Hand-over note: care home group, visit on site

They want an orange telepresence robot that patrols the corridors, drives to a resident who raises an alarm, and opens a video call with a nurse. Night staff can't be on every floor.

**Volume and price.** 150 a year, in trial batches. Middle price class. We are a small-batch robot builder: there is no money for steel moulds, and everything is put together by hand.

**Size.** Driving, at most 480 mm wide and 580 mm long. Parked, no taller than 1.1 m. At most 30 kg.

**Driving.** Indoors, at least 0.7 m/s. Ramps of 1:12, where it must also stand with the power off. Door sills to the building code: 6.4 mm square-edged, 12.7 mm bevelled. The floors have open stairs, and it must stop short of them. It must stop when it touches a leg.

**The call.** Picture of at least 10 inches. Its centre sits no higher than 850 mm for someone in bed, and rises by at least 200 mm for others. It tips at least 20 degrees up and down. It must also face a resident while charging, up to 140 degrees to either side.

**Power.** 5 hours between charges. It backs onto docks they already own, made for a 25.2 V lithium pack. These have two sprung contacts, 75 and 107 mm above the floor, standing 25 mm out from the dock's face.

**Load.** 2 kg of accessories hung on the back of the upper body.

**Safety.** It stands on a 10 degree slope in any position, as the medical equipment standard asks. Residents put their fingers everywhere, so moving gaps must not trap them. A spilled cup must not reach the electronics. One emergency stop ends all motion but leaves the call running.

**Service.** One technician, on site, with hand tools and the robot upright.

## Design

**What the corridor asks of the wheels**

I size the drive at the limit: 30 kg plus 2 kg of accessories. A 1:12 ramp pulls back with 32 × 9.81 × 0.083 = 26 N, and rolling adds about 6 N. On 140 mm wheels that is 32 × 0.07 / 2 = 1.1 N m each. The speed needs about 100 rpm. A 24 V, 50 W brushless gear motor with a 20:1 gearhead gives 2 N m at 110 rpm, which is 0.81 m/s. With the power off, its spring brake of 0.12 N m holds 2.4 N m at the wheel. The ramp needs only 0.91, but half that brake would hold 34 N at the floor on the 10 degree slope, where 32 kg pull with 55. It is no longer than 14 mm, as the two motors end 8 mm apart.

**Keeping the driven wheels on the floor**

Two driven wheels and four castors on one rigid frame would be simplest. But the castors pivot 163 mm ahead of the axle and 147 mm behind it. With the front pair on a 6.4 mm sill, the driven wheels would rise 6.4 × 147 / 310 = 3 mm and lose their grip.

So on each side the wheel and the front castor share a bogie. Both bogies swing on one 10 mm steel bar, 100 mm ahead of the axle, and the rear castors stay rigid. Each bogie swings 3.1 degrees castor up and 2.7 degrees down, onto rubber buffers.

With the castors trailing, the bar carries about 70% of the weight and the wheels 46/146 of that, so about 22% before their own weight. The ramp then needs a friction of about 0.4.

The bogie's beam is a milled aluminium block, which also houses the axle. Two 6001 bearings sit side by side in it, 8 mm between centres. If half of 32 kg leans on one wheel, the outer bearing takes 157 × 32 / 8 = 630 N, against a static rating of about 2.4 kN. The gearhead is meant to carry no wheel load, though bearings this close together may pass some on through their play.

**Facing the resident from the dock**

Turning the whole robot toward the caller needs no extra joint, but it breaks contact with the dock. The upper body therefore turns on the base, 160 degrees each way.

On a 1:12 slope the column, screen and accessories, about 7 kg at 0.1 m, ask for 0.6 N m. The 15 W motor gives 0.8 N m, and a steel pinion of 20 teeth on an acetal gear of 100 multiplies it by five. I rate the joint at 3 N m and limit it to 6, which is 36 N at the shell's nose, 165 mm out.

A crossed roller bearing, 80 x 120 x 16, takes the tilting moment in one low ring. Its open middle holds a slip ring, so the leads are not twisted.

**Raising the picture**

Moving only the screen along a fixed column is lighter, but leaves a 250 mm slot open to fingers and leaves the cameras low. Instead the whole column rises 250 mm on an extruded aluminium mast. The closing gap is then underneath, where a switch mat covers the column's floor.

The moving parts and accessories weigh about 71 N, and the lift is rated at 150 N. A Tr10 x 2 screw at 30% efficiency needs 150 × 0.002 / (2π × 0.3) = 0.16 N m, and the motor gives 0.25 at 600 rpm, so 20 mm/s. The thread's slope of 0.07 lies below its friction, so it holds without a brake. Two carriages on a 15 mm rail guide the column. Two 10 mm rods with 0.5 mm of play all round steady it against twist.

The screen, 0.8 kg about 30 mm ahead of its hinge, needs 0.24 N m. A 1.5 N m bus servo tilts it 25 degrees each way. Limited to 2.5 N m, it presses with 26 N at the screen's edge.

**Shells without moulds**

At 150 a year, injection tools for a 490 mm dome don't pay, and printing it is slow. The dome, tray, collar, turret shell and both column halves are vacuum-formed ABS, routed to shape. That asks for draft (3 degrees on the dome and column) and generous radii, and the two column halves share one outline. Small covers with bosses and pockets are printed in PA12 with brass inserts.

The frame is flat work. It has a 3 mm steel chassis, a 3 mm aluminium deck for the electronics and a 6 mm one for the turret, 75 mm apart on sawn pillars. Round bearing parts are turned.

**Stopping, charging and wiring**

The pack holds 25.2 × 10 = 252 Wh, which at an average of 45 W lasts 5.6 hours. It lies low behind the axle. The stop button opens two relays in series. These cut all five drives and the wheel brakes close, while the computer keeps its supply.

Two sensors high in the dome look at the floor 420 mm ahead of the castors. Pressure-sensitive edges guard the front, the flanks and the rear. The rear edge stands 15 to 17 mm beyond the charging contacts, so the dock's contacts reach over it with at least 8 mm to spare.

Two 5 mm cables for power and data run from the slip ring up inside the mast, over a printed guide, and hang in a loop of 40 mm radius that follows the lift. Motors, battery, computer, wheel drive, display and sensors are bought.

**Assembly and service**

The order is chassis and bogies, electronics deck, turret joint, collar, mast, turret shell, column, battery, dome and screen. The dome's well is open, about 281 x 343 mm, so the dome lifts off over the column, with a quarter turn for the 296 mm screen. First its leads are unplugged through the front hatch and four screws come out of its flanks, 82 mm above the floor and clear of the edges there. They hold it to four lugs on the chassis. From below, with the tray only 28 mm off the floor, they would need blocks under the castors, and one person lifting 25 kg of top-heavy robot onto blocks could topple it.

**Check against the brief**

- Size: met, about 450 x 519 x 1,000 mm with the turret ahead.
- Mass: expected to be met. The planning figure is 22 kg, a sum over the pieces comes nearer 25, and the scales will decide.
- Speed: met, 0.81 m/s, though used only where the sensors find 1 m clear.
- Ramp: met on torque and brake; grip to be tested.
- Sills: to be tested forward, with a run-up. From rest at a square edge the front castors need about 110 N, and even a friction of 0.7 gives only 55, so the least speed must be found. Creeping backward at a square edge, I expect it to stall, so its software must let it cross a sill only nose first.
- Stairs: to be tested. I estimate 320 mm to stop with 34 N at the floor, half of what the spring brakes hold, as the tyres may slip.
- Touching a leg: to be tested. At the front and rear the edges are meant to protect only up to 0.2 m/s forward and 0.1 m/s in reverse. But from 0.2 m/s, 25 kg need 25 × 0.2² / (2 × 34) = 15 mm to stop, the front edge's whole thickness, so that edge must be thicker, or the speed lower wherever a leg can step in. With these two edges alone, a leg at the flanks or rear corners would go unnoticed, so on each side an edge about 15 mm thick runs from the front edge round to the rear one. It stops both wheels, and brings the width from 421 to 450 mm. Turns are held to 40 degrees a second, which moves the flanks' edges at 0.18 m/s. With 25 kg at a mean radius of 0.14 m, 34 N at the wheels stop that within about 5 mm.
- Picture: met, 11.6 inches, centre from 752 to 1,002 mm, 25 degrees each way.
- Facing from the dock: the turret gives 160 degrees; to be tested on their docks. At full tilt the screen's corner swings about 280 mm from the centre, so the dock must keep the robot's rear 20 mm off the wall.
- Running time: 5.6 hours by calculation with a new pack, but 4.5 once it has aged to 80%. It needs a larger pack or a lower draw; to be tested.
- Dock contacts: met at 75 and 107 mm.
- Accessories: 2 kg met on the lift's force.
- 10 degree slope: missed on the tyres' grip; tipping to be tested. Raised, the centre of mass is about 400 mm high and 130 mm from the nearest tipping line, which gives 18 degrees. A turned turret, the accessories and the bogies' give leave an estimated 11. The brakes hold 69 N at the floor where 32 kg pull with 55, but the tyres would need a friction of about 0.7. The wheels must carry more weight; how much, and where the bogies' pivot then lies, has to be worked out. A hard stop must be tested for lifting the rear castors.
- Fingers: to be tested. The turret's gap is 2 mm, and the lowered column leaves 25 mm above the lidar. The mat trips at 25 N.
- Spilled cup: to be tested. Foam seals the collar and the dome's well. The gaps round the mast and rods, the front shell's grille and the microphone ports in the top cap are still open, and need seals, a baffle and membranes. The tilt joint has no seal, so a hood on the front shell sheds a spill 7 mm ahead of its axis. The hood is of soft rubber, as a stiff one would trap a finger against the screen's yoke.
- Emergency stop: to be tested on the finished wiring.
- Service upright: to be tested; the dome's four screws come out from the sides. The castors' stems draw out downward, so a safe way to raise the robot is still to be designed.
- Price and volume: no steel moulds, but the mast's section needs its own extrusion die; not costed, which must be done before release.

The main weakness is a push. I estimate that 27 N sideways at the top overturns it, or 21 N when raised, so it falls short of the medical equipment standard's push test, a quarter of its weight or about 61 N, in every pose, and nobody may use it as a walking support. A wider track or more ballast would help, at the cost of doorways and carrying. So the castors must stand further apart, within the 480 x 580 mm allowed, and feet must swing out whenever it stands, even lowered: at 1,000 mm that push needs 250 mm to the tipping line, and half of 480 is 240. How far has to be worked out from that push test, and the feet must be tested for tripping or pinching residents. The mast also blanks the lidar over about 72 degrees behind, where rear cameras and the slow reverse speed must do. Each rod hides another 8 degrees at the side.

The model below has neither the wider stance, nor the feet, nor more weight on the driven wheels. These three, the rule for sills and the open points above hold up the release.

design.py (build123d, millimetres) builds the pieces and their assembly, and ends with product, the parts list, where each made piece names the folder of its shop programs. Its other words: bodies: what moves as one, the first standing still; joins: how the copies of a body hold; joints: a tree, each at 0 in the pose drawn; stops: copies that meet at the end of a range; couples: gears, screws, belts and cables; rolls: how it runs on the floor; cables: drawn only; order: each copy with the way it comes from, and how far; show: about six seconds of the product at work; along: threaded on before the wire is fixed; carries: the load of its use; yearly: how many are made in a year; spec: the ratings, loads, sizes and flows of such a product; aside: pushed off its place meanwhile; drives: what moves each axis; tools: tool points with their payload; unit: two parts of one bought reducer or screw. Part 1 of 5:

FILE: design.py
import math
from collections import namedtuple
from functools import cache

from build123d import *


# Elder-care patrol and telepresence robot. It drives toward +y; the docking side is -y.
UP, DOWN, FRONT, REAR, RIGHT, LEFT = (0, 0, 1), (0, 0, -1), (0, 1, 0), (0, -1, 0), (1, 0, 0), (-1, 0, 0)
ON, UNDER = (Align.CENTER, Align.CENTER, Align.MIN), (Align.CENTER, Align.CENTER, Align.MAX)
PITCH = {3: 0.5, 4: 0.7, 5: 0.8, 6: 1, 8: 1.25}  # ISO metric coarse
CLEARANCE = {3: 3.4, 4: 4.5, 5: 5.5, 6: 6.6, 8: 9}  # ISO 273 medium
LEAD_IN, EDGE_BREAK, GLUE_LINE = 0.5, 0.3, 0.1

# Formed shells of the base
WALL, DRAFT, FORM_PLAY = 3, 3, 0.25  # the side off the tool strays by FORM_PLAY
SLOPE = math.tan(math.radians(DRAFT))
DOME_R, DOME_H, DOME_N = 245, 252, 3.2  # radius and height from the floor, fullness
ARCH_L, ARCH_H, ARCH_N, ARCH_TAPER = 180, 270, 3.3, 950  # wheel arch, tapering outward
FLANK_X, FLANK_EDGE, ARCH_BLEND = 212, 12, 14
PANEL_W, PANEL_TOP, PANEL_R, PANEL_LEAN, PANEL_BEVEL = 166, 174, 75, 2, 20  # arched panel on each flank
RIM_LOW, RIM_HIGH, RIM_STEP = 38, 50, (148, 160)
WELL_GAP, WELL_EDGE, WELL_LIP, WELL_Z = 2, 4.5, 0.5, 202.5  # the well is open below, so that the dome lifts off over collar, turret and column
RING_W, RING_L, RING_BOW, RING_R = 268, 330, (20, 36), 60  # turret in plan; bow of sides and ends
COLLAR_STEP, COLLAR_DRAFT, COLLAR_TOP, COLLAR_HOLE, TURRET_LOW, DECK_Z = 5, 2, 251, 100, 253, 295
GASKET_W, GASKET_T, GASKET_GAP = 9, 3, 2  # sponge under the collar's rim and the dome's lip
DECK_T, DECK_RIM, DECK_FRONT, DECK_HOLLOW, DECK_R, DECK_PLAY = 1, 8, 26, 180, 14, 0.3
TRAY_LOW, TRAY_TOP, TRAY_R, TRAY_X, TRAY_FLARE, TRAY_WALL = 28, 52, 230, 202, (7, 3), 2.5
DOCK_Y, DOCK_TOP, DOCK_W, DOCK_TAPER, DOCK_LEAN, DOCK_BLEND = -250, 163, 132, 6, 3.5, 6
WINDOW_L, WINDOW_H, WINDOW_Z = 72, 28, 141
CONTACT_L, CONTACT_H, CONTACT_T, CONTACT_PITCH, CONTACT_Z, SOCKET_Z = 64, 8, 2.5, 54, (75, 107), 91
HOLDER_W, HOLDER_Z, HOLDER_T, RECEIVER_PITCH = 78, (66, 156), 6, 62
STOP_ANGLE, STOP_HEAD, STOP_RISE, STOP_RING, STOP_TRAVEL = -47.5, 34, 26, 38, 4
STOP_BARREL, STOP_KEY, STOP_THREAD, STOP_DEPTH, BUTTON_BARREL, BUTTON_RISE, BUTTON_Z = 22, 3, 13, 18, 12, 1.5, 230
SONAR_ANGLE, SONAR_D, SONAR_FAN = 66, 16, (-35, -21, -7, 7, 21, 35)
STAIR_ANGLE, STAIR_D, STAIR_FAN, STAIR_BEAM, STAIR_TOE = 51, 20, 30, 55, 18  # the beams meet the floor in the wheels' tracks, 420 ahead of the castors
BUMPER_ANGLES, BUMPER_T, BUMPER_ARC = (73.5, 77.5), 15, 104  # from wheel arch to wheel arch
SIDE_EDGE_Z, SIDE_EDGE_R, SIDE_EDGE_X, SIDE_EDGE_ENDS = (54, 71), 258, 225, (-57, 37.8)  # from above the rear edge's end to the bumper's
REAR_EDGE_Z, REAR_EDGE_T, REAR_EDGE_R, REAR_EDGE_ARC = (35, 48), 13, 205, 84  # it leads the contacts by 15; the dock's sprung contacts reach over it
TONGUE_W, TONGUE_R, WING_TONGUE_W, WING_TONGUE_X, TONGUE_PLAY, EDGE_SCREW_AT, BATTERY_STOP = 90, 6, 14, 122, 0.5, (24, -221), (36, 6, 22)  # the edge's carrier
CLIFF_BOSS_D, CLIFF_BOSS_H = 19, 3.5
HATCH_W, HATCH_H, HATCH_Z, HATCH_R, HATCH_GAP, HATCH_LIP, HATCH_FIXES = 150, 66, 157, 12, 0.5, 4, [(17, 59.5), (19, 49)]

# Frame of the base
CHASSIS_Z, CHASSIS_T, CHASSIS_R, CHASSIS_X, CHASSIS_FRONT = 36, 3, 224, 162, 150
CHASSIS_TOP = CHASSIS_Z + CHASSIS_T
PILLAR_FLATS, PILLAR_L, PILLAR_AT = 14, 75, (111, 80)
MIDDLE_Z, MIDDLE_T, MIDDLE_R, MIDDLE_X = CHASSIS_TOP + PILLAR_L, 3, 195, 150
MIDDLE_TOP = MIDDLE_Z + MIDDLE_T
UPPER_Z, PLATE_T = MIDDLE_TOP + PILLAR_L, 6
UPPER_TOP = UPPER_Z + PLATE_T
TRAY_FIXES = [(137, 138), (-137, 138), (137, -55), (-137, -55), (0, -198)]
DOME_LUG_AT, DOME_LUG_W, DOME_LUG_PAD, DOME_LUG_Z, DOME_SCREW_Z, EAR_W = (184, 102), 14, 28, (55, 92), 82, 22
CLIFF_R, CLIFF_FAN, CLIFF_PITCH, COLLAR_POST_AT = 215, 16, 26, (85, 108)
BATTERY_L, BATTERY_W, BATTERY_H, BATTERY_Y, BATTERY_PAD, BATTERY_VOLTS = 136, 76, 68, -148, 1.5, 25.2
STRAP_T, STRAP_W, STRAP_FOOT, STRAP_TAB, STRAP_PLAY = 1.5, 40, 22, 14, 0.8
STRAP_Z = CHASSIS_TOP + BATTERY_PAD + BATTERY_H + STRAP_PLAY
COMPUTER_X, COMPUTER_HOLES, DRIVE_X, DRIVE_HOLES = 106, (55, 38), -108, (28, 60)
POWER_BOARD, AXIS_BOARD, BOARD_T, BOARD_MARGIN, BOARD_RISE = (160, 110), (92, 70), 1.6, 5, 8
POWER_Y, TURRET_BOARD_Y, COLUMN_BOARD_Z = 122, -128, 850
POWER_PLUGS = {"socket": (-64, 48), "contacts": (-53, 48), "dock": (-41, 49), "sensors": (-30, 49), "bumper": (-20, 49), "button": (-11, 49), "stop": (11, 49),
               "wheels": (30, 47), "battery": (46, 47), "pack": (64, 48), "column": (8, 34), "turret": (-9, 34), "computer": (52, -48), "signals": (73, -28),
               "drive": (-74, 10), "rear edge": (-74, -14), "right brake": (25, -50), "left brake": (-25, -50)}
AXIS_PLUGS = {"supply": (10, 28), "servo": (-10, 29), "motor": (-39, 0), "12 V": (24, -29), "mat": (40, 13), "A": (-26, 29), "B": (-24, -29), "C": (8, -29), "D": (40, 0)}

# Wheel module, along its axle from the robot's middle
WHEEL_D, WHEEL_W, TRACK, HUB_D = 140, 30, 360, 116
AXLE_Z = WHEEL_D / 2
WHEEL_IN, WHEEL_OUT = (TRACK - WHEEL_W) / 2, (TRACK + WHEEL_W) / 2
Motor = namedtuple("Motor", "d gearhead can brake encoder boss shaft flat circle screw")
WHEEL_MOTOR, SMALL_MOTOR, SHAFT_L = Motor(42, 36, 50, 14, 14, 22, 8, 3, 32, 4), Motor(32, 28, 42, 0, 10, 16, 6, 2.5, 26, 3), 20
MOTOR_FACE, BLOCK_IN, BLOCK_OUT, BLOCK_W, BLOCK_H, BLOCK_R = 118, 122, 160, 60, 46, 3
BLOCK_BOLTS, DOWEL_D, DOWEL_L, DOWEL_X, RETAINER_T, RETAINER_CIRCLE = (23, 15), 3, 10, 24, 2, 38
DOWEL_PLAY, DOWEL_SLOT_L = 0.02, 5  # the dowels are tight in the block, and slip into the flange
WHEEL_BEARING, LIFT_BEARING = (12, 17.1, 28, 8), (8, 12.5, 22, 7)  # 6001 and 608: bore, inner ring, outside, width
BEARING_FACE = BLOCK_OUT - 2 * WHEEL_BEARING[3]
AXLE_D, AXLE_HEAD, AXLE_START, AXLE_END, BLOCK_BORE = WHEEL_BEARING[0], 17, 124, WHEEL_OUT - 1, 23
KEY_B, KEY_L, KEY_DEPTH = 4, 16, 2.5  # DIN 6885 A

# Running gear: on each side the drive wheel and the front castor share a bogie; the rear castors are rigid
FRONT_CASTOR, REAR_CASTOR, CASTOR_D, CASTOR_W, CASTOR_H, CASTOR_TRAIL, CASTOR_STEM = (58, 163), (92, -147), 65, 34, 82, 17, (8, 20)
CASTOR_ROOM, CASTOR_SWING = 110, 8  # the bay in which a castor swivels, and how far the bogie draws it back
# The pivot lies so far ahead of the body's mass that the tyres slip before braking can lift the rear castors.
PIVOT_Y, PIVOT_D, PIVOT_PLAY, PIVOT_POST, PIVOT_RECESS = 100, 10, 0.2, (20, 40), (20, 5)
BOGIE_BUFFER_Y, BOGIE_BUFFER_D, BOGIE_BUFFER_TIP, BOGIE_BUFFER_H = 18, 20, 16.8, 3
# On a side slope the body leans on the lower wheel through a rubber foot 20 x 15 with an M6 x 18 stud
ROLL_BUFFER_Y, ROLL_BUFFER_H, ROLL_BUFFER_STUD, ROLL_BUFFER_PLATE = -20, 15, (6, 18), (18, 1.5)
BUSH_OD, BUSH_FLANGE, BUSH_T, BUSH_L = 12, 18, 1, 10
ARM_T, ARM_W, ARM_KNEE, ARM_SEAT, ARM_BOLTS = 8, 36, 132, 48, (11, 17)
BRIDGE_T, BRIDGE_POSTS = 5, [(49, -100), (49, -192), (153, -130)]

# Turret joint
SLEW_D, SLEW_OD, SLEW_B, SLEW_Z = 80, 120, 16, 212  # crossed roller bearing 80 x 120 x 16
SLEW_TOP = SLEW_Z + SLEW_B
HOUSING_TOP = SLEW_TOP - 0.1  # the bearing stands proud, so that the clamp ring bears on it
HOUSING_D, HOUSING_BORE, HOUSING_PILOT, HOUSING_CIRCLE, CLAMP_T = 146, 108, 114, 133, 3
HUB_FLANGE, HUB_BORE, HUB_NECK, HUB_PILOT, HUB_CIRCLE, GEAR_CIRCLE = 90, 42, 60, 50, 66, 51
MODULE, GEAR_TEETH, PINION_TEETH, BACKLASH, GEAR_Z, GEAR_B = 1, 100, 20, 0.08, 172, 10
GEAR_TOP, PINION_Y, PINION_HUB = GEAR_Z + GEAR_B, -MODULE * (GEAR_TEETH + PINION_TEETH) / 2, 16
HANGER_L, HANGERS, MOTOR_PLATE_T = 30, [(60, -52), (30, -80), (-30, -80), (-60, -52)], 3
TURRET_MOTOR_Z = UPPER_Z - HANGER_L - MOTOR_PLATE_T
ENCODER_D, ENCODER_B, ENCODER_PRESS, READER_SCREWS, READER_H, READER_GAP = 81, 10, 0.05, (14, 63), 8, 1
SLIP_Z, SLIP_SHAFT, SLIP_FLATS, SLIP_END = (190, 250), 20, 14, TURRET_MOTOR_Z - 4
TURNING_Z, TURRET_RANGE, STOP_PIN_Z, BUFFER_D, BUFFER_L, BUFFER_PAST = 256, 160, 240, 16, 12, 11.5
TURNING_TOP = TURNING_Z + PLATE_T
SHELL_SCREW_AT, LIDAR_Y, LIDAR_BASE, LIDAR_D = (70, -110), 130, 14, 36
LIDAR_Z = DECK_Z - WALL - LIDAR_BASE  # sunk, which leaves a finger 25 mm under the lowered column
DECK_SCREW_AT, TURRET_FLOOR_FIXES, TURRET_FLOOR_PLAY = (109, 45), [(45, -113), (102, 10), (40, 122)], 0.5

# Mast and rods
MAST_W, MAST_D, MAST_Y, ROD_D, ROD_AT = 82, 25, 61, 10, (70, 121)
# Lift
MAST_WALL, MAST_TOP, MAST_PORTS, MAST_WEB, HEAD_T, ROD_TOP, STROKE = 2.5, 707, (36.5, 7.5), 16.5, 8, 610, 250
HEAD_TOP, HEAD_W, HEAD_D, DUCT_X, DUCT_D, DUCT_SLIT = MAST_TOP + HEAD_T, 90, 31, 25, 13, 8
MAST_FRONT, FINGER_T, FINGER_L = MAST_Y + MAST_D / 2, 8, 43
HARNESS_D, LOOP_R, LOOP_Y, SADDLE_Z, SADDLE_W, EYE_W, EYE_H, EYE_Z, CLIP_Z = 5, 40, 122, HEAD_TOP + 20, 18, 15, 10, 668, 620
FINGER_Z = HEAD_TOP + FINGER_T / 2
RAIL_L, RAIL_Z, RAIL_PITCH, RAIL_H, CARRIAGE_Z, CARRIAGE_HOLES = 400, 550, 40, 16, (625, 682), (10, 12.5)
LIFT_BLOCK_Z, LIFT_BLOCK_TOP, LIFT_BLOCK_W, LIFT_POSTS, LIFT_POST_L = 757, 777, 56, (21, 10), 40
LIFT_SEAT = LIFT_BLOCK_TOP - 2 * LIFT_BEARING[3]
LIFT_PLATE_Z = LIFT_BLOCK_TOP + RETAINER_T + LIFT_POST_L
LIFT_MOTOR_Z = LIFT_PLATE_Z + MOTOR_PLATE_T
LEAD_D, LEAD, LEAD_ENDS, NUT_D, NUT_SCREWS, COUPLING_Z, COUPLING_L = 10, 2, (440, 800), 14, 13, 789, 24  # Tr10 x 2

# Column: rows are height and half width
COLUMN_ROWS = [(310, 95), (380, 96), (450, 95), (520, 90), (590, 84), (660, 82), (730, 86), (800, 92), (870, 96), (940, 97), (1010, 96)]
COLUMN_Y, COLUMN_D, COLUMN_CROWN, COLUMN_R, COLUMN_WALL, SEAM = 91, 100, 1000, 22, 2.3, 0.2
MAT_Z, COLUMN_LOW, FLOOR_Z, FLOOR_TOP, COLUMN_TOP, HEIGHT = 336, 338, 339, 346, 992, 1000
STRIP_L, STRIP_W, STRIP_T, STRIP_PITCH, STRIP_X, STRIP_Z, FITTING_Z = 64, 12, 4, 50, 55, (406, 838), 382
RECESS_L, RECESS_H, RECESS_LIP, RECESS_DEPTH, RECESS_Z, LENS_X = 132, 35, 2.5, 24, 938, 52
RECESS_PORTS = [(-8, 12.5, 5.1), (11, 8.4, 2.6)]  # x, width and height inside a USB-A and a USB-C socket
POD_L, POD_H, POD_Z, POD_FRONT = 162, 44, 881, 183
PAD_L, PAD_H, PAD_R, PAD_Z, PAD_Y, CARRIER_L = 188, 116, 28, 581, (152, 192), 148
# Inside the column
SPINE_T, SPINE_W, SPINE_FLANGE, SPINE_Z = 3, 148, 21, (347, 982)
SPINE_REAR, SPINE_FRONT = COLUMN_Y - SPINE_T / 2, COLUMN_Y + SPINE_T / 2
FRONT_BLOCK_Z, SHELL_BLOCK_W, SHELL_BLOCK_H, SHELL_BLOCK_PITCH, LUG_X, LUG_Z = (474, 772), 12, 60, 24, 30, (356, 973)
BAFFLE_Y, SPEAKER_X, SPEAKER_PITCH, CARRIER_SCREWS, PAD_SCREWS = 174, 36, 33, (52, 40), (20, 38)
POD_SCREW_X, CAMERA_EAR_X, CAMERA_EAR_Y, MICROPHONE_Z, PASSAGE_Z, ANTENNA_X, GRILLE_Z = 68, 51, 171, 989, 902, 62, (970, 978)
RADAR, RADAR_PITCH, RADAR_DIP, REAR_CAMERA_PITCH, REAR_CAMERA_EAR, PORTS_PITCH, LEAD_WAY = (30, 26, 7), 38, 15, 32, 2.5, 48, (66, 98)

# Screen, about its hinge
SCREEN_L, SCREEN_H, SCREEN_R, SCREEN_Y, SCREEN_SCREWS, SCREEN_LEAN = 296, 194, 9, (22, 35, 38), (132, 86), 10
SCREEN_BEVEL, SCREEN_RIB_L, SCREEN_RIB_Z = (10, 6, 4.5), 76, -33  # the bevel at the sides, above and below, and its depth; a rib fills it on the right
# Tilt joint
HINGE_Y, HINGE_Z, TILT_RANGE, NECK_X, NECK_R, NECK_CHEEK = 165, 752, 25, 46, 18, 10
HOOD_T, HOOD_H, HOOD_W, HOOD_END, HOOD_Z = 1.5, 12, (104, 92), 172, HINGE_Z + NECK_R + 2.5  # its leaf passes between the yoke's ears
DISPLAY, GLASS, VESA = (266, 162), (258, 146), 75  # VESA MIS-D 75
DISPLAY_PAD, DISPLAY_SEAT_H, DISPLAY_RIB_H = (20, 10, 3), 3.5, 5  # foam presses the display against the bezel, and the ribs stand clear behind it
YOKE_T, YOKE_X, YOKE_H, YOKE_PITCH, HORN_X, HORN_PITCH, HORN_BOSS = 2.5, 48, 90, 14, 19, 12, 6
TRUNNION_D, SPIGOT_D, TILT_BUSH_D, SERVO_R = 20, 5, 23, 14


# ---------------------------------------------------------------- places and holes

def facing(way, points):
    """Places whose z axis looks along way: a hole or a screw runs the other way."""
    return [Plane(point, z_dir=way).location for point in points]


def pair(x, y, z):
    return [(x, y, z), (-x, y, z)]


def four(x, y, z, about=(0, 0)):
    return [(about[0] + i * x, about[1] + j * y, z) for j in (1, -1) for i in (1, -1)]


def circle_of(count, diameter, z, start=45, about=(0, 0)):
    turns = [math.radians(start + 360 * k / count) for k in range(count)]
    return [(about[0] + diameter / 2 * math.cos(a), about[1] + diameter / 2 * math.sin(a), z) for a in turns]


def level(points, z):
    return [(p[0], p[1], z) for p in points]


def sunk(places, depth):
    return [at * Pos(Z=-depth) for at in places]


def flipped(places):
    return [at * Rot(X=180) for at in places]


def within(frames, places):
    return [frame * at for frame in frames for at in places]


Holes = namedtuple("Holes", "kind d places depth blind", defaults=[False])


def clear(size, places, depth):
    return Holes("plain", CLEARANCE[size], places, depth)


def inserts(size, places, depth, drilled=False):
    """Pockets for brass heat-set inserts; a drilled one ends in the drill's point."""
    return Holes("insert", size + 1, places, depth, drilled)


def seats(table):
    return [at for holes in table if holes.kind == "insert" for at in holes.places]


def drill_size(holes):
    """Diameter of the drill, and the depth of its full diameter."""
    if holes.kind == "tapped":
        return holes.d - PITCH[holes.d], holes.depth + 3 * PITCH[holes.d] * holes.blind
    if holes.kind == "reamed":
        return round(holes.d - (0.2 if holes.d < 13 else 0.5), 1), holes.depth + holes.blind
    return CLEARANCE[holes.d] if holes.kind == "countersunk" else holes.d, holes.depth


def cut_holes(table):
    """Cuts plain, reamed, tapped and countersunk (ISO 10642) holes into the part being built."""
    for holes in table:
        drill, depth = drill_size(holes)
        r = drill / 2 if holes.kind == "countersunk" else holes.d / 2
        mouth = [(1.12 * holes.d, 0.3), (1.12 * holes.d, 0), (r, r - 1.12 * holes.d)] if holes.kind == "countersunk" else [(r, 0.3)]
        end = [(drill / 2, -holes.depth), (drill / 2, -depth), (0, -depth - 0.3 * drill)] if holes.blind else [(0, -holes.depth)]
        tool = turned(dict.fromkeys([(0, 0.3), *mouth, (r, -holes.depth), *end]))
        with Locations(*holes.places):
            add(tool, mode=Mode.SUBTRACT)


def turned(profile):
    """A body of revolution about z through (radius, z) points."""
    with BuildPart() as body:
        with BuildSketch(Plane.XZ):
            with BuildLine():
                Polyline(*profile, close=True)
            make_face()
        revolve(axis=Axis.Z)
    return body.part


def tube(bore, outside, z0, z1):
    return turned([(bore / 2, z0), (outside / 2, z0), (outside / 2, z1), (bore / 2, z1)])


def across(y, z=0):
    """A sketch plane square to y, x to the right and z up; it extrudes toward the rear."""
    return Plane((0, y, z), RIGHT, REAR)


# ---------------------------------------------------------------- the skin

def dome_point(u, v):
    """The dome's skin: u runs from flank to flank, v from the rear over the top to the front, in degrees."""
    x, along, up = FLANK_X * math.sin(math.radians(u)), math.sin(math.radians(v)), math.cos(math.radians(v))
    point = lambda reach: Vector(x * (1 - reach * up * SLOPE / FLANK_X), reach * along, reach * up)
    inner, outer = 0, 2 * DOME_R
    while outer - inner > 1e-9:
        p = point(dome := (inner + outer) / 2)
        inside = (math.hypot(p.X, p.Y) / (DOME_R - p.Z * SLOPE)) ** DOME_N + (p.Z / DOME_H) ** DOME_N < 1
        inner, outer = (dome, outer) if inside else (inner, dome)
    arch = (1 - abs(x) / ARCH_TAPER) / ((abs(along) / ARCH_L) ** ARCH_N + (up / ARCH_H) ** ARCH_N) ** (1 / ARCH_N)
    arch *= 1 - SLOPE * up * abs(along)  # draft
    blend = max(ARCH_BLEND - abs(dome - arch), 0) ** 3 / (6 * ARCH_BLEND ** 2)
    past = max(abs(x) - FLANK_X + FLANK_EDGE, 0)
    return point(max(dome, arch) + blend - FLANK_EDGE + math.sqrt(max(FLANK_EDGE ** 2 - past ** 2, 0)))


def dome_normal(u, v):
    if abs(u) == 90:
        return Vector(u / 90, 0, SLOPE).normalized()
    return (dome_point(u + 0.1, v) - dome_point(u - 0.1, v)).cross(dome_point(u, v + 0.1) - dome_point(u, v - 0.1)).normalized()


def dome_seat(v):
    return Plane(dome_point(0, v), RIGHT, dome_normal(0, v)).location


def dome_hull(inset):
    sections = []
    for u in range(-90, 91, 3):
        points = [dome_point(u, v) - dome_normal(u, v) * inset for v in range(-85, 86, 10)]
        sections.append(Wire([Edge.make_spline(points, parameters=list(range(len(points)))), Edge.make_line(points[-1], points[0])]))
    return Solid.make_loft(sections)


DOCK = Location((0, DOCK_Y, 0), (90 - DOCK_LEAN, 0, 0))


def under_rim(inset):
    return Plane.XY.offset(RIM_LOW - 5 - inset)


def dock_boss(inset):
    with BuildPart() as boss:
        for depth in (inset, 70):
            with BuildSketch(Plane(DOCK).offset(-depth)) as face:
                grow = depth * math.tan(math.radians(8)) - inset
                Trapezoid(DOCK_W + 2 * grow, DOCK_TOP + grow, 90 - DOCK_TAPER, align=(Align.CENTER, Align.MIN))
                fillet(face.vertices().group_by(Axis.Y)[-1], 8 - inset)
        loft(ruled=True)
        fillet(boss.faces().sort_by(Axis.Y)[0].edges().sort_by(Axis.Z)[1:], 5 - inset)
        split(bisect_by=under_rim(inset))
    return boss.part


def flank_panel(inset):
    """The bevelled arch on the right flank; it leans less than the flank, and so fades toward the rim."""
    face, bevel = Plane(Location((FLANK_X, 0, 0), (0, -PANEL_LEAN, 0)) * Plane.YZ.location), math.radians(PANEL_BEVEL)
    with BuildPart() as panel:
        for depth in (inset, inset + 4.5):
            with BuildSketch(face.offset(-depth)) as arch:
                grow = (depth * math.cos(bevel) - inset) / math.sin(bevel)
                Trapezoid(PANEL_W + 2 * grow, PANEL_TOP + grow, 90 - DRAFT, align=(Align.CENTER, Align.MIN))
                fillet(arch.vertices().group_by(Axis.Y)[-1], PANEL_R + grow)
        loft(ruled=True)
    return panel.part


def dome_strip(outer, inner, angles):
    """A section of the dome's front, between two depths under the skin and two angles from the top."""
    stations = [angles[0] + (angles[1] - angles[0]) * k / 8 for k in range(9)]
    with BuildSketch() as strip:
        with BuildLine():
            sides = [Spline([tuple(dome_point(0, v) - dome_normal(0, v) * depth)[1:] for v in stations]) for depth in (outer, inner)]
            for end in (0, 1):
                Line(sides[0] @ end, sides[1] @ end)
        make_face()
    return strip.sketch


def ring_plan(grow):
    """The turret's bowed oblong, grown all round."""
    w, l = RING_W / 2, RING_L / 2
    side, end = l ** 2 / (2 * RING_BOW[0]), w ** 2 / (2 * RING_BOW[1])
    with BuildSketch() as plan:
        with Locations(Location((w - side, 0), 180)):
            Circle(side + grow)
        for place, radius in ((Location((side - w, 0)), side), (Location((0, l - end), -90), end), (Location((0, end - l), 90), end)):
            with Locations(place):
                Circle(radius + grow, mode=Mode.INTERSECT)
        fillet(plan.vertices(), RING_R + grow)
    return plan.sketch


def ring_body(low, top, grow, draft, edge):
    """A drafted ring, grown by grow at its narrow end, where its edge is rounded; a negative draft narrows downward."""
    wide = grow + (top - low) * math.tan(math.radians(abs(draft)))
    plans = [ring_plan(wide), ring_plan(grow)][::1 if draft > 0 else -1]
    with BuildPart() as ring:
        loft([Pos(Z=low) * plans[0], Pos(Z=top) * plans[1]], ruled=True)
        fillet(ring.edges().group_by(Axis.Z)[-1 if draft > 0 else 0], edge)
    return ring.part


@cache
def dome_body(inset):
    """The dome as a solid; with inset = WALL, the room inside it."""
    floor = WELL_Z - inset
    with BuildPart() as dome:
        add(dome_hull(inset))
        split(bisect_by=under_rim(inset))
        add(dock_boss(inset))
        fillet([edge for edge in dome.edges(Select.NEW) if edge.center().Z > RIM_LOW], DOCK_BLEND + inset)
        with Locations(Location(), Rot(Z=180)):
            add(flank_panel(inset))
        split(bisect_by=under_rim(inset))
        add(ring_body(floor, ARCH_H + 5, COLLAR_STEP + WELL_GAP + inset, -DRAFT, 3 + inset), mode=Mode.SUBTRACT)
        fillet([edge for edge in dome.edges(Select.NEW) if edge.center().Z > floor + WALL + 0.5], max(WELL_EDGE - inset, 1.7))
    return dome.part


def collar_body(inset, past=0):
    return ring_body(UPPER_TOP + GASKET_GAP - past, COLLAR_TOP - inset, COLLAR_STEP - 1.5 - inset, COLLAR_DRAFT, 5 - inset)


def turret_body(inset, past=0):
    return ring_body(TURRET_LOW - past, DECK_Z - inset, -2 - inset, DRAFT, 4.5 - inset)


def tray_body(inset, past=0):
    """The under tray as a solid, with five dimples that rise to the chassis and a boss under each cliff sensor."""
    with BuildPart() as tray:
        for z in (TRAY_LOW + inset, TRAY_TOP + past):
            share = (z - TRAY_LOW) / (TRAY_TOP - TRAY_LOW)
            with BuildSketch(Plane.XY.offset(z)) as plan:
                Circle(TRAY_R + TRAY_FLARE[0] * share - inset)
                Rectangle(2 * (TRAY_X + TRAY_FLARE[1] * share - inset), 3 * TRAY_R, mode=Mode.INTERSECT)
                fillet(plan.vertices(), 60 - inset)
        loft(ruled=True)
        fillet(tray.edges().group_by(Axis.Z)[0], 7 - inset)
        rise = CHASSIS_Z - TRAY_WALL - TRAY_LOW
        with Locations(*level(TRAY_FIXES, TRAY_LOW + inset)):
            Cone(7 + rise + 0.4 * inset, 7 + 0.4 * inset, rise, align=ON, mode=Mode.SUBTRACT)
        with Locations(*sunk(CLIFF_EYES, inset)):
            Cone(CLIFF_BOSS_D / 2 + CLIFF_BOSS_H - inset / 2, (CLIFF_BOSS_D - inset) / 2, 1.5 * CLIFF_BOSS_H, align=UNDER)
    return tray.part


def column_plan(half, inset, past=0):
    """The front half of the column's section, from the seam."""
    with BuildSketch() as plan:
        with Locations((0, -past)):
            Trapezoid(2 * (half - inset + past * SLOPE), COLUMN_D, 90 - DRAFT, align=(Align.CENTER, Align.MIN))
        with Locations((0, COLUMN_D / 2 - COLUMN_CROWN)):
            Circle(COLUMN_CROWN - inset, mode=Mode.INTERSECT)
        fillet(plan.vertices().group_by(Axis.Y)[-1], COLUMN_R - inset)
    return plan.sketch


def column_section(half, inset, z):
    with BuildSketch(Plane((0, COLUMN_Y, z), RIGHT, UP)) as section:
        add(column_plan(half, inset))
        mirror(about=Plane.XZ)
    return section.sketch


def column_side(side):
    return Location((0, COLUMN_Y, 0), (0, 0, 0 if side == FRONT else 180))


@cache
def column_body(side, inset, past=0):
    """The front or rear half of the waisted column as a solid."""
    return Solid.make_loft([column_side(side) * Pos(Z=z) * column_plan(half, inset, past).wire() for z, half in COLUMN_ROWS])


def crown(side, inset):
    """The cylinder of which the column's broad face is a part."""
    return column_side(side) * Pos(Y=COLUMN_D / 2 - COLUMN_CROWN) * Solid.make_cylinder(COLUMN_CROWN - inset, HEIGHT)


def on_column(side, points):
    """Places on the column's broad face at (x, z), looking outward, with y up."""
    centre = column_side(side) * Pos(Y=COLUMN_D / 2 - COLUMN_CROWN)
    return [centre * Rot(Z=180 - math.degrees(math.asin(x / COLUMN_CROWN))) * Location((0, -COLUMN_CROWN, z), (90, 0, 0)) for x, z in points]


# ---------------------------------------------------------------- shells and fittings of the base

STOP_AT = dome_seat(STOP_ANGLE)
SONARS_AT = [Rot(Z=turn) * dome_seat(SONAR_ANGLE) for turn in SONAR_FAN]
STAIRS_AT = [Rot(Z=way * STAIR_FAN) * dome_seat(STAIR_ANGLE) * Rot(Z=-way * STAIR_TOE) for way in (-1, 1)]
BUMPER_LEAD = dome_seat(sum(BUMPER_ANGLES) / 2)
HATCH_SCREWS = [Rot(Z=way * turn) * dome_seat(angle) for turn, angle in HATCH_FIXES for way in (-1, 1)]
CLIFFS_AT = [Rot(Z=way * CLIFF_FAN) * Pos(0, -CLIFF_R, CHASSIS_TOP) for way in (1, -1)]  # 75 ahead of the castors in reverse, at docking speed
CLIFF_EYES = flipped(sunk(CLIFFS_AT, CHASSIS_TOP - TRAY_LOW + CLIFF_BOSS_H))
SOCKET_AT, WINDOW_AT = DOCK * Pos(Y=SOCKET_Z), DOCK * Pos(Y=WINDOW_Z)
BUTTON_AT = Location((0, 1.5 - RING_L / 2 - COLLAR_STEP, COLLAR_TOP), (90 - COLLAR_DRAFT, 0, 0)) * Pos(Y=BUTTON_Z - COLLAR_TOP)
CONTACTS_AT = [DOCK * Pos(Y=z) for z in CONTACT_Z]
CONTACT_HOLES = [Holes("countersunk", 3, facing(UP, pair(CONTACT_PITCH / 2, 0, CONTACT_T)), CONTACT_T)]
CONTACT_SCREWS = within(CONTACTS_AT, CONTACT_HOLES[0].places)
RECEIVER_AT = WINDOW_AT * Location((0, 0, -WALL - HOLDER_T), (180, 0, 0))
RECEIVER_SCREWS = within([RECEIVER_AT], facing(UP, pair(RECEIVER_PITCH / 2, 0, 2)))
DOME_LUGS = [Rot(Z=turn) * Pos(Y=way * DOME_LUG_AT[1]) for turn in (0, 180) for way in (1, -1)]
DOME_SCREW_AT = facing((1, 0, SLOPE), [(FLANK_X - DOME_SCREW_Z * SLOPE, 0, DOME_SCREW_Z)])  # square to the flank, above its edge
DOME_LUG_HOLES = [inserts(4, facing(DOWN, [(DOME_LUG_AT[0], 0, CHASSIS_TOP)]) + sunk(DOME_SCREW_AT, WALL + FORM_PLAY), 11)]
DOME_SCREWS = within(DOME_LUGS, DOME_SCREW_AT)
LUG_SCREWS = facing(DOWN, four(*DOME_LUG_AT, CHASSIS_Z))
EDGE_SCREWS = facing(UP, pair(*EDGE_SCREW_AT, REAR_EDGE_Z[1]))
COLLAR_SCREWS = facing(UP, four(*COLLAR_POST_AT, COLLAR_TOP))
COLLAR_POSTS = facing(UP, four(*COLLAR_POST_AT, UPPER_TOP))
TRAY_SCREWS = facing(DOWN, level(TRAY_FIXES, CHASSIS_Z - TRAY_WALL))
DOME_HOLES = [clear(3, sunk(CONTACT_SCREWS, CONTACT_T), WALL), clear(4, DOME_SCREWS, 2 * WALL),
              Holes("plain", 8.2, [SOCKET_AT], WALL), Holes("plain", SONAR_D, SONARS_AT, 2 * WALL), Holes("plain", STAIR_D, STAIRS_AT, 2 * WALL), Holes("plain", 8, [BUMPER_LEAD], 2 * WALL),
              Holes("plain", STOP_KEY + 0.2, [STOP_AT * Pos(Y=STOP_BARREL / 2)], 2 * WALL), Holes("plain", STOP_BARREL + 0.5, [STOP_AT], 2 * WALL)]  # IEC 60947-5-1, 22 mm with key notch


def window_opening():
    with BuildSketch(Plane((WINDOW_AT * Pos(Z=-WALL / 2)).position, RIGHT, REAR)) as outline:
        SlotOverall(WINDOW_L, WINDOW_H)
    return outline.sketch


def rim_notch():
    """Between the wheel arches the lower edge steps up."""
    x, z = 2 * RIM_STEP[1] - RIM_STEP[0], 2 * RIM_LOW - RIM_HIGH
    with BuildSketch(Plane.XZ) as notch:
        Polygon((x, z), (RIM_STEP[0], RIM_HIGH), (-RIM_STEP[0], RIM_HIGH), (-x, z), (-x, 0), (x, 0), align=None)
        fillet(notch.vertices(), 10)
    return notch.sketch


def hatch_outline(grow):
    with BuildSketch(across(DOME_R, HATCH_Z)) as outline:
        RectangleRounded(HATCH_W + 2 * grow, HATCH_H + 2 * grow, HATCH_R + grow)
    return outline.sketch


def well_opening():
    with BuildSketch(Plane.XY.offset(WELL_Z)) as outline:
        add(ring_plan(COLLAR_STEP + WELL_GAP - WELL_LIP))
    return outline.sketch


def make_dome():
    """For service its leads are unplugged at the hatch and four screws taken out of its flanks; it then lifts off, with a quarter turn to pass the screen."""
    with BuildPart() as dome:
        add(dome_body(0))
        split(bisect_by=Plane.XY.offset(RIM_LOW))
        extrude(rim_notch(), amount=2 * DOME_R, both=True, mode=Mode.SUBTRACT)
        add(dome_body(WALL), mode=Mode.SUBTRACT)
        extrude(window_opening(), amount=2 * WALL, both=True, mode=Mode.SUBTRACT)
        extrude(hatch_outline(0), amount=DOME_R - RING_L / 2 - 10, mode=Mode.SUBTRACT)
        extrude(well_opening(), amount=2 * WALL, both=True, mode=Mode.SUBTRACT)
        cut_holes(DOME_HOLES)
    return dome.part


def make_dome_lug():  # screwed to an ear of the chassis, it reaches over the tray's rim and takes the dome's screw from the side
    flank, (low, top) = lambda z: FLANK_X - WALL - FORM_PLAY - z * SLOPE, DOME_LUG_Z
    inner, outer = DOME_LUG_AT[0] - DOME_LUG_W / 2, DOME_LUG_AT[0] + DOME_LUG_W / 2
    pad = [(flank(low), low), (flank(top), top), (flank(top) - WALL, top)]
    with BuildPart() as lug:
        with BuildSketch(Plane.XZ):
            Polygon(*pad, (flank(low) - WALL, low), align=None)
        extrude(amount=DOME_LUG_PAD / 2, both=True)
        with BuildSketch(Plane.XZ) as web:
            Polygon((inner, CHASSIS_TOP), (outer, CHASSIS_TOP), (outer, low), *pad[:2], (inner, top), align=None)
            fillet(web.vertices().sort_by_distance((DOME_LUG_AT[0], low))[:1], 4)
        extrude(amount=DOME_LUG_W / 2, both=True)
        cut_holes(DOME_LUG_HOLES)
    return lug.part


def hatch_layer(outer, inner, grow):
    with BuildPart() as layer:
        revolve(Plane.YZ * dome_strip(outer, inner, (38, 70)), Axis.Z, revolution_arc=30)
        mirror(about=Plane.YZ)
        extrude(hatch_outline(grow), amount=DOME_R, mode=Mode.INTERSECT)
    return layer.part


def make_hatch():  # behind it lie the fuse, the battery's plug and the plugs of all the dome's leads
    with BuildPart() as hatch:
        add(hatch_layer(0, WALL + GLUE_LINE, -HATCH_GAP))
        cut_holes([clear(3, HATCH_SCREWS, 2 * WALL)])
    return hatch.part


HATCH_FRAME_HOLES = [inserts(3, sunk(HATCH_SCREWS, WALL + GLUE_LINE), 7)]


def make_hatch_frame():
    with BuildPart() as frame:
        add(hatch_layer(WALL + GLUE_LINE, 2 * WALL, 2 * HATCH_LIP))
        with BuildSketch(across(DOME_R, HATCH_Z)):
            SlotOverall(HATCH_W - 2 * HATCH_LIP, HATCH_H - 2 * HATCH_LIP)
        extrude(amount=DOME_R, mode=Mode.SUBTRACT)
        with Locations(*sunk(HATCH_FRAME_HOLES[0].places, 0.5)):
            Cylinder(4.5, 6, align=UNDER)
        cut_holes(HATCH_FRAME_HOLES)
    return frame.part


# The key reaches the screws of the pillars and the dome's lugs through the tray.
TRAY_HOLES = [clear(3, TRAY_SCREWS, TRAY_WALL), Holes("plain", 14, CLIFF_EYES + facing(DOWN, four(*PILLAR_AT, TRAY_LOW) + four(*DOME_LUG_AT, TRAY_LOW)), TRAY_WALL)]


def tray_openings():
    with BuildSketch(Plane.XY.offset(TRAY_LOW)) as openings:
        with Locations(*pair(*REAR_CASTOR, 0)):
            Circle(CASTOR_ROOM / 2)
        with Locations(*pair(FRONT_CASTOR[0], FRONT_CASTOR[1] - CASTOR_SWING / 2, 0)):
            SlotCenterToCenter(CASTOR_SWING, CASTOR_ROOM, rotation=90)
        with GridLocations(TRACK - 2, 0, 2, 1):
            RectangleRounded(WHEEL_W + 8, WHEEL_D - 4, 7)
    return openings.sketch


def carrier_tongues(play):
    """Where the edge's carrier passes the tray's rim; the battery slides out through the middle notch"""
    with BuildSketch(across(DOCK_Y, CHASSIS_TOP - play)) as tongues:
        for x, width in ((0, TONGUE_W), (WING_TONGUE_X, WING_TONGUE_W), (-WING_TONGUE_X, WING_TONGUE_W)):
            with Locations((x, 0)):
                RectangleRounded(width + 2 * play, TRAY_TOP - TRAY_LOW, TONGUE_R + play, align=(Align.CENTER, Align.MIN))
    return tongues.sketch


def make_tray():
    with BuildPart() as tray:
        add(tray_body(0))
        add(tray_body(TRAY_WALL, 1), mode=Mode.SUBTRACT)
        extrude(tray_openings(), amount=2 * TRAY_WALL, mode=Mode.SUBTRACT)
        extrude(carrier_tongues(TONGUE_PLAY), amount=-70, mode=Mode.SUBTRACT)
        cut_holes(TRAY_HOLES)
    return tray.part


REAR_EDGE_AXIS = Axis((0, DOCK_Y + REAR_EDGE_R, 0), UP)
REAR_EDGE_END = Plane(Location(REAR_EDGE_AXIS.position, 180 - REAR_EDGE_ARC / 2) * Plane.YZ.location * Pos(REAR_EDGE_R, REAR_EDGE_Z[0]))
EDGE_LEAD = across(DOCK_Y, CHASSIS_TOP + 4).location
EDGE_CARRIER_HOLES = [clear(3, EDGE_SCREWS, REAR_EDGE_Z[1] - CHASSIS_TOP)]


def make_edge_carrier():
    """It holds the rear edge out beyond the dock's boss, and is the battery's rear stop"""
    (low, top), battery_end = REAR_EDGE_Z, BATTERY_Y - BATTERY_L / 2 - 0.3
    with BuildPart() as carrier:
        with BuildSketch(REAR_EDGE_END):
            Rectangle(-DOCK_Y - TRAY_R + 5, top - low, align=(Align.MAX, Align.MIN))
        revolve(axis=REAR_EDGE_AXIS, revolution_arc=REAR_EDGE_ARC)
        with BuildPart(mode=Mode.SUBTRACT):  # room for the tray
            add(tray_body(-TONGUE_PLAY))
            extrude(carrier_tongues(0), amount=DOCK_Y, mode=Mode.SUBTRACT)
        Cylinder(TRAY_R, top, align=ON, mode=Mode.SUBTRACT)
        extrude(carrier_tongues(0).faces().sort_by(Axis.X)[1], amount=DOCK_Y - battery_end)
        split(bisect_by=Plane.XY.offset(top), keep=Keep.BOTTOM)
        with Locations((0, battery_end, CHASSIS_TOP)):
            Box(*BATTERY_STOP, align=(Align.CENTER, Align.MAX, Align.MIN))
        with BuildSketch(Plane(EDGE_LEAD)):  # groove for the edge's lead
            SlotCenterPoint((0, 5), (0, 0), 4)
        extrude(amount=-22, mode=Mode.SUBTRACT)
        cut_holes(EDGE_CARRIER_HOLES)
    return carrier.part


COLLAR_HOLES = [Holes("countersunk", 3, COLLAR_SCREWS, WALL), Holes("plain", BUTTON_BARREL + 0.2, [BUTTON_AT], 2 * WALL)]


def make_collar():
    with BuildPart() as collar:
        add(collar_body(0))
        add(collar_body(WALL, 1), mode=Mode.SUBTRACT)
        Cylinder(COLLAR_HOLE / 2, DECK_Z, align=ON, mode=Mode.SUBTRACT)
        cut_holes(COLLAR_HOLES)
    return collar.part


def make_collar_gasket():  # drawn free; it keeps spills in the well away from the boards
    with BuildPart() as gasket:
        with BuildSketch(Plane.XY.offset(UPPER_TOP)):
            add(ring_plan(GASKET_W))
            add(ring_plan(0), mode=Mode.SUBTRACT)
        extrude(amount=GASKET_T)
    return gasket.part


def make_window():
    with BuildPart() as window:
        with BuildSketch():
            SlotOverall(WINDOW_L - 0.5, WINDOW_H - 0.5)
        extrude(amount=-WALL)
    return window.part


def make_contact():
    with BuildPart() as contact:
        with BuildSketch():
            RectangleRounded(CONTACT_L, CONTACT_H, 2)
        extrude(amount=CONTACT_T)
        cut_holes(CONTACT_HOLES)
    return contact.part


DOCK_HOLDER_HOLES = [clear(3, sunk(CONTACT_SCREWS, CONTACT_T + WALL), HOLDER_T), inserts(3, sunk(RECEIVER_SCREWS, 2), HOLDER_T)]


def make_dock_holder():  # insulates the contacts and backs the window
    with BuildPart() as holder:
        with BuildSketch(Plane(DOCK).offset(-WALL)):
            with Locations((0, sum(HOLDER_Z) / 2)):
                RectangleRounded(HOLDER_W, HOLDER_Z[1] - HOLDER_Z[0], 6)
            with Locations((0, WINDOW_Z)):
                SlotOverall(48, 16, mode=Mode.SUBTRACT)
            with Locations((0, SOCKET_Z)):
                Circle(11, mode=Mode.SUBTRACT)
        extrude(amount=-HOLDER_T)
        cut_holes(DOCK_HOLDER_HOLES)
    return holder.part


# ---------------------------------------------------------------- bogies

SIDES = [Plane((0, 0, AXLE_Z), FRONT, way).location for way in (RIGHT, LEFT)]
BEAM_TOP, PIVOT_SEAT = CASTOR_H - AXLE_Z, BLOCK_OUT - PIVOT_RECESS[1]
ARM_X = (BLOCK_IN + BLOCK_OUT) / 2
WHEEL_MOTOR_SCREWS = facing(UP, circle_of(4, WHEEL_MOTOR.circle, BLOCK_IN))
FLANGE_SCREWS = facing(DOWN, four(*BLOCK_BOLTS, MOTOR_FACE))
FLANGE_DOWELS = facing(DOWN, pair(DOWEL_X, 0, MOTOR_FACE))
RETAINER_SCREWS = facing(UP, circle_of(4, RETAINER_CIRCLE, BLOCK_OUT + RETAINER_T))
BEAM_BOLTS = facing(FRONT, [(y, BEAM_TOP, x) for x, y, _ in four(*ARM_BOLTS, 0, ((BLOCK_IN + BLOCK_OUT) / 2, PIVOT_Y))])
ROLL_BUFFER_SEATS = facing(FRONT, [(ROLL_BUFFER_Y, BLOCK_H / 2, ARM_X)]) + facing(REAR, [(ROLL_BUFFER_Y, -BLOCK_H / 2, ARM_X)])  # either face may be the upper one
PIVOT_BUSHES = facing(UP, [(PIVOT_Y, 0, PIVOT_SEAT)]) + facing(DOWN, [(PIVOT_Y, 0, BLOCK_IN)])
AXLE_SET_SCREWS = facing(RIGHT, [(AXLE_HEAD / 2, 0, AXLE_START + z) for z in (4.5, 10.5)])
KEY_AT = Plane((0, AXLE_D / 2 - KEY_DEPTH, TRACK / 2), UP, FRONT)
WHEEL_BLOCK_HOLES = [Holes("tapped", 3, sunk(RETAINER_SCREWS, RETAINER_T), 8, True), Holes("tapped", 4, sunk(FLANGE_SCREWS, BLOCK_IN - MOTOR_FACE), 10, True),
                     Holes("reamed", DOWEL_D, sunk(FLANGE_DOWELS, BLOCK_IN - MOTOR_FACE), 7, True), clear(5, BEAM_BOLTS, 2 * BEAM_TOP),
                     Holes("tapped", ROLL_BUFFER_STUD[0], ROLL_BUFFER_SEATS, ROLL_BUFFER_STUD[1] + 2, True)]
PIVOT_BORE = Holes("reamed", BUSH_OD, PIVOT_BUSHES[:1], PIVOT_SEAT - BLOCK_IN + 1)


def seat_profile(bore, seat, low, shoulder, top):
    """A through bore with a bearing seat and its lead-in at the top."""
    return [(0, low), (bore / 2, low), (bore / 2, shoulder), (seat / 2, shoulder), (seat / 2, top - LEAD_IN), (seat / 2 + LEAD_IN, top), (0, top)]


def make_wheel_block():
    """The axle's housing and the bogie's beam; turned over, it serves the other side."""
    x, y = BLOCK_W / 2, BLOCK_H / 2
    half = [(PIVOT_Y + ARM_SEAT / 2, BEAM_TOP), (x + y - BEAM_TOP, BEAM_TOP), (x, y), (-x, y)]
    with BuildPart() as block:
        with BuildSketch(Plane.XY.offset(BLOCK_IN)) as side:
            Polygon(*half, *[(u, -v) for u, v in half[::-1]], align=None)
            rear, shoulders, waist, front = side.vertices().group_by(Axis.X)
            fillet(rear + shoulders + front, BLOCK_R)
            fillet([side.vertices().sort_by_distance(corner)[0] for corner in waist], 10)
        extrude(amount=BLOCK_OUT - BLOCK_IN)
        add(turned(seat_profile(BLOCK_BORE, WHEEL_BEARING[2], BLOCK_IN, BEARING_FACE, BLOCK_OUT)), mode=Mode.SUBTRACT)  # H7 for two 6001
        with Locations(PIVOT_BUSHES[0]):
            Cylinder(PIVOT_RECESS[0] / 2, PIVOT_RECESS[1], align=ON, mode=Mode.SUBTRACT)
        cut_holes([*WHEEL_BLOCK_HOLES, PIVOT_BORE])
    return block.part


MOTOR_FLANGE_HOLES = [Holes("countersunk", 4, WHEEL_MOTOR_SCREWS, BLOCK_IN - MOTOR_FACE), clear(4, FLANGE_SCREWS, BLOCK_IN - MOTOR_FACE),
                      Holes("reamed", WHEEL_MOTOR.boss, facing(DOWN, [(0, 0, MOTOR_FACE)]), BLOCK_IN - MOTOR_FACE)]
DOWEL_HOLE = Holes("reamed", DOWEL_D + DOWEL_PLAY, FLANGE_DOWELS[:1], BLOCK_IN - MOTOR_FACE + 0.5)

def dowel_slot():
    with BuildSketch(Plane(FLANGE_DOWELS[1].position, RIGHT, UP)) as slot:
        SlotOverall(DOWEL_SLOT_L, DOWEL_D + DOWEL_PLAY)
    return slot.sketch


def make_motor_flange():
    """Its reamed pilot sets the gearhead on the axle's line: one dowel locates it in a hole, and the other clocks it in a slot."""
    with BuildPart() as flange:
        with BuildSketch(Plane.XY.offset(MOTOR_FACE)):
            RectangleRounded(BLOCK_W, BLOCK_H - 2, BLOCK_R)
        extrude(amount=BLOCK_IN - MOTOR_FACE)
        extrude(dowel_slot(), amount=BLOCK_IN - MOTOR_FACE, mode=Mode.SUBTRACT)
        cut_holes([*MOTOR_FLANGE_HOLES, DOWEL_HOLE])
    return flange.part


def make_wheel_retainer():
    with BuildPart() as retainer:
        add(tube(BLOCK_BORE, BLOCK_H, BLOCK_OUT, BLOCK_OUT + RETAINER_T))
        cut_holes([clear(3, RETAINER_SCREWS, RETAINER_T)])
    return retainer.part


AXLE_OUTER_END = [(AXLE_D / 2 - LEAD_IN, AXLE_END), (AXLE_D / 2, AXLE_END - LEAD_IN), (AXLE_D / 2, BEARING_FACE), (AXLE_HEAD / 2, BEARING_FACE)]
AXLE_INNER_END = [(AXLE_HEAD / 2 - LEAD_IN, AXLE_START), (AXLE_HEAD / 2, AXLE_START + LEAD_IN)]
AXLE_HOLES = [Holes("tapped", 5, facing(UP, [(0, 0, AXLE_END)]), 12, True), Holes("reamed", WHEEL_MOTOR.shaft, facing(DOWN, [(0, 0, AXLE_START)]), 15, True),
              Holes("tapped", 4, AXLE_SET_SCREWS, 6)]


def make_axle():
    with BuildPart() as axle:
        add(turned([(0, AXLE_END), *AXLE_OUTER_END, *AXLE_INNER_END[::-1], (0, AXLE_START)]))
        with BuildSketch(KEY_AT):
            SlotOverall(KEY_L, KEY_B)
        extrude(amount=KEY_B, mode=Mode.SUBTRACT)
        cut_holes(AXLE_HOLES)
    return axle.part


# ---------------------------------------------------------------- chassis, castors and decks

CASTORS_AT = [Location(p, (0, 0, -90)) for p in pair(*FRONT_CASTOR, CASTOR_H) + pair(*REAR_CASTOR, CASTOR_H)]
CASTOR_NUTS = sunk(CASTORS_AT[:2], -ARM_T) + sunk(CASTORS_AT[2:], -BRIDGE_T)
ARMS_AT, BRIDGES_AT = ([Pos(Z=CASTOR_H), Location((0, 0, CASTOR_H + thickness), (0, 180, 0))] for thickness in (ARM_T, BRIDGE_T))  # the left plate is the right one turned over
ARM_SCREWS = facing(DOWN, [p for x in (ARM_X, -ARM_X) for p in four(*ARM_BOLTS, AXLE_Z - BEAM_TOP, (x, PIVOT_Y))])
CASTOR_POSTS = facing(UP, [p for at in BRIDGE_POSTS for p in pair(*at, CHASSIS_TOP)])
CASTOR_POST_D, CASTOR_POST_L = 12, CASTOR_H - CHASSIS_TOP
BRIDGE_SCREWS = sunk(CASTOR_POSTS, -CASTOR_POST_L - BRIDGE_T)
PIVOT_X = PIVOT_SEAT + BUSH_T + PIVOT_PLAY
PIVOT_AT, PIVOT_ENDS = SIDES[0] * Pos(X=PIVOT_Y), within(SIDES, [Pos(PIVOT_Y, 0, PIVOT_X)])
PIVOT_POSTS = facing(UP, pair(PILLAR_AT[0], 0, 0))
PIVOT_POST_Y = (PIVOT_Y + PILLAR_AT[1]) / 2
PIVOT_SET_SCREW, PIVOT_SET_DEPTH = facing(REAR, [(0, PIVOT_POST_Y - PIVOT_POST[1] / 2, AXLE_Z)]), 13
BOGIE_BUFFERS = facing(DOWN, pair(ARM_X, BOGIE_BUFFER_Y, CHASSIS_TOP))
ROLL_BUFFERS = facing(DOWN, pair(ARM_X, ROLL_BUFFER_Y, AXLE_Z + BLOCK_H / 2))
POST_SCREWS = flipped(sunk(CASTOR_POSTS, CHASSIS_T))
PILLAR_SCREWS = facing(DOWN, four(*PILLAR_AT, CHASSIS_Z))
STRAP_FIXES = four(BATTERY_W / 2 + 15, 10, 0, (0, BATTERY_Y))
STRAP_SCREWS = facing(UP, level(STRAP_FIXES, CASTOR_H + BRIDGE_T + STRAP_T))
CLIFF_SCREWS = within(CLIFFS_AT, facing(UP, pair(CLIFF_PITCH / 2, 0, 2)))
CHASSIS_HOLES = [clear(5, POST_SCREWS, CHASSIS_T), clear(6, PILLAR_SCREWS, CHASSIS_T), clear(4, LUG_SCREWS, CHASSIS_T), Holes("plain", 10, CLIFFS_AT, CHASSIS_T),
                 Holes("tapped", 3, facing(UP, level(TRAY_FIXES, CHASSIS_TOP) + pair(*EDGE_SCREW_AT, CHASSIS_TOP)) + sunk(CLIFF_SCREWS, 2), CHASSIS_T)]


def make_chassis():
    with BuildPart() as chassis:
        with BuildSketch(Plane.XY.offset(CHASSIS_Z)) as plan:
            Circle(CHASSIS_R)
            with Locations((0, CHASSIS_FRONT)):
                Rectangle(2 * CHASSIS_X, 3 * CHASSIS_R, align=(Align.CENTER, Align.MAX), mode=Mode.INTERSECT)
            with Locations(*pair(*REAR_CASTOR, 0)):  # bays in which the castors swivel
                Circle(CASTOR_ROOM / 2, mode=Mode.SUBTRACT)
            with Locations((0, FRONT_CASTOR[1] - CASTOR_SWING)):
                SlotCenterToCenter(2 * FRONT_CASTOR[0], CASTOR_ROOM, mode=Mode.SUBTRACT)
            fillet([v for v in plan.vertices() if math.hypot(v.X, v.Y) > CHASSIS_R - 0.1 or v.Y > CHASSIS_FRONT - 0.1], 4)
            with Locations(*four(DOME_LUG_AT[0] - EAR_W / 2, DOME_LUG_AT[1], 0)):  # ears for the dome
                RectangleRounded(2 * EAR_W - 4, EAR_W, 6)
            with Locations((0, EDGE_SCREW_AT[1] + 5)):  # seat of the edge's carrier
                RectangleRounded(2 * EDGE_SCREW_AT[0] + 14, 20, 7)
            RectangleRounded(184, 144, 20, mode=Mode.SUBTRACT)  # lightening window
        extrude(amount=CHASSIS_T)
        cut_holes(CHASSIS_HOLES)
    return chassis.part


CASTOR_BRIDGE_HOLES = [clear(5, facing(UP, level(BRIDGE_POSTS, BRIDGE_T)), BRIDGE_T), clear(CASTOR_STEM[0], facing(UP, [(*REAR_CASTOR, BRIDGE_T)]), BRIDGE_T),
                       Holes("tapped", 3, facing(UP, level(STRAP_FIXES[::2], BRIDGE_T)), BRIDGE_T)]


def make_castor_bridge():
    with BuildPart() as bridge:
        with BuildSketch():
            Polygon(*BRIDGE_POSTS, align=None)
            offset(amount=9)
        extrude(amount=BRIDGE_T)
        cut_holes(CASTOR_BRIDGE_HOLES)
    return bridge.part


def channel(plane, width, leg, thickness):
    """The section of a bent U: the outside of its web lies on the plane's x axis, and its legs point to -y."""
    with BuildSketch(plane) as section:
        with Locations((0, -leg)):
            RectangleRounded(width, 2 * leg, 2 * thickness)
            RectangleRounded(width - 2 * thickness, 2 * (leg - thickness), thickness, mode=Mode.SUBTRACT)
            Rectangle(2 * width, 2 * leg, align=(Align.CENTER, Align.MAX), mode=Mode.SUBTRACT)
    return section.sketch


CASTOR_ARM_HOLES = [clear(CASTOR_STEM[0], facing(UP, [(*FRONT_CASTOR, ARM_T)]), ARM_T), Holes("tapped", 5, facing(UP, four(*ARM_BOLTS, ARM_T, (ARM_X, PIVOT_Y))), ARM_T)]


def make_castor_arm():
    knee = Vector(ARM_X, ARM_KNEE)
    with BuildPart() as arm:
        with BuildSketch() as plan:
            with Locations(knee):
                Rectangle(ARM_W, ARM_KNEE - PIVOT_Y + ARM_SEAT / 2, align=(Align.CENTER, Align.MAX))
            SlotCenterPoint((knee + Vector(FRONT_CASTOR)) / 2, knee, ARM_W)
            fillet(plan.vertices().sort_by_distance(knee - (ARM_W / 2, ARM_W / 4))[0], 10)
            fillet(plan.vertices().group_by(Axis.Y)[0], 3)
        extrude(amount=ARM_T)
        cut_holes(CASTOR_ARM_HOLES)
    return arm.part


PIVOT_BAR_END = [(PIVOT_D / 2 - LEAD_IN, PIVOT_X), (PIVOT_D / 2, PIVOT_X - LEAD_IN)]
PIVOT_BAR_HOLES = [Holes("tapped", 5, facing(UP, [(0, 0, PIVOT_X)]) + facing(DOWN, [(0, 0, -PIVOT_X)]), 12, True)]


def make_pivot_bar():
    """Both bogies swing on this one h9 bar, which keeps the wheels parallel."""
    with BuildPart() as bar:
        add(turned([(0, PIVOT_X), *PIVOT_BAR_END, *[(r, -z) for r, z in PIVOT_BAR_END[::-1]], (0, -PIVOT_X)]))
        cut_holes(PIVOT_BAR_HOLES)
    return bar.part


PIVOT_POST_HOLES = [Holes("tapped", 6, facing(DOWN, [(0, PILLAR_AT[1], CHASSIS_TOP)]) + facing(UP, [(0, PILLAR_AT[1], MIDDLE_Z)]), 15, True),
                    Holes("reamed", PIVOT_D, facing(RIGHT, [(PIVOT_POST[0] / 2, PIVOT_Y, AXLE_Z)]), PIVOT_POST[0]),
                    Holes("plain", 5.2, PIVOT_SET_SCREW, PIVOT_SET_DEPTH - 1), Holes("tapped", 5, sunk(PIVOT_SET_SCREW, PIVOT_SET_DEPTH - 1), 15)]


def make_pivot_post():
    with BuildPart() as post:
        with Locations((0, PIVOT_POST_Y, CHASSIS_TOP)):
            Box(*PIVOT_POST, PILLAR_L, align=ON)
        cut_holes(PIVOT_POST_HOLES)
    return post.part


def bogie_range():
    """The angles at which the wheel block's roll buffer meets the middle plate, and its underside the buffer on the chassis."""
    swing = lambda reach, rise, gap: math.degrees(math.asin(gap / math.hypot(reach, rise)) - math.atan2(rise, reach))
    return [round(-swing(PIVOT_Y - ROLL_BUFFER_Y + BOGIE_BUFFER_TIP / 2, BLOCK_H / 2 + ROLL_BUFFER_H, MIDDLE_Z - AXLE_Z), 2),
            round(-swing(PIVOT_Y - BOGIE_BUFFER_Y + BOGIE_BUFFER_TIP / 2, AXLE_Z - CHASSIS_TOP - BOGIE_BUFFER_H, BLOCK_H / 2), 2)]


CASTOR_POST_HOLES = [Holes("tapped", 5, facing(DOWN, [(0, 0, 0)]) + facing(UP, [(0, 0, CASTOR_POST_L)]), 11, True)]
PILLAR_HOLES = [Holes("tapped", 6, facing(DOWN, [(0, 0, 0)]) + facing(UP, [(0, 0, PILLAR_L)]), 15, True)]


def make_castor_post():
    with BuildPart() as post:
        Cylinder(CASTOR_POST_D / 2, CASTOR_POST_L, align=ON)
        cut_holes(CASTOR_POST_HOLES)
    return post.part
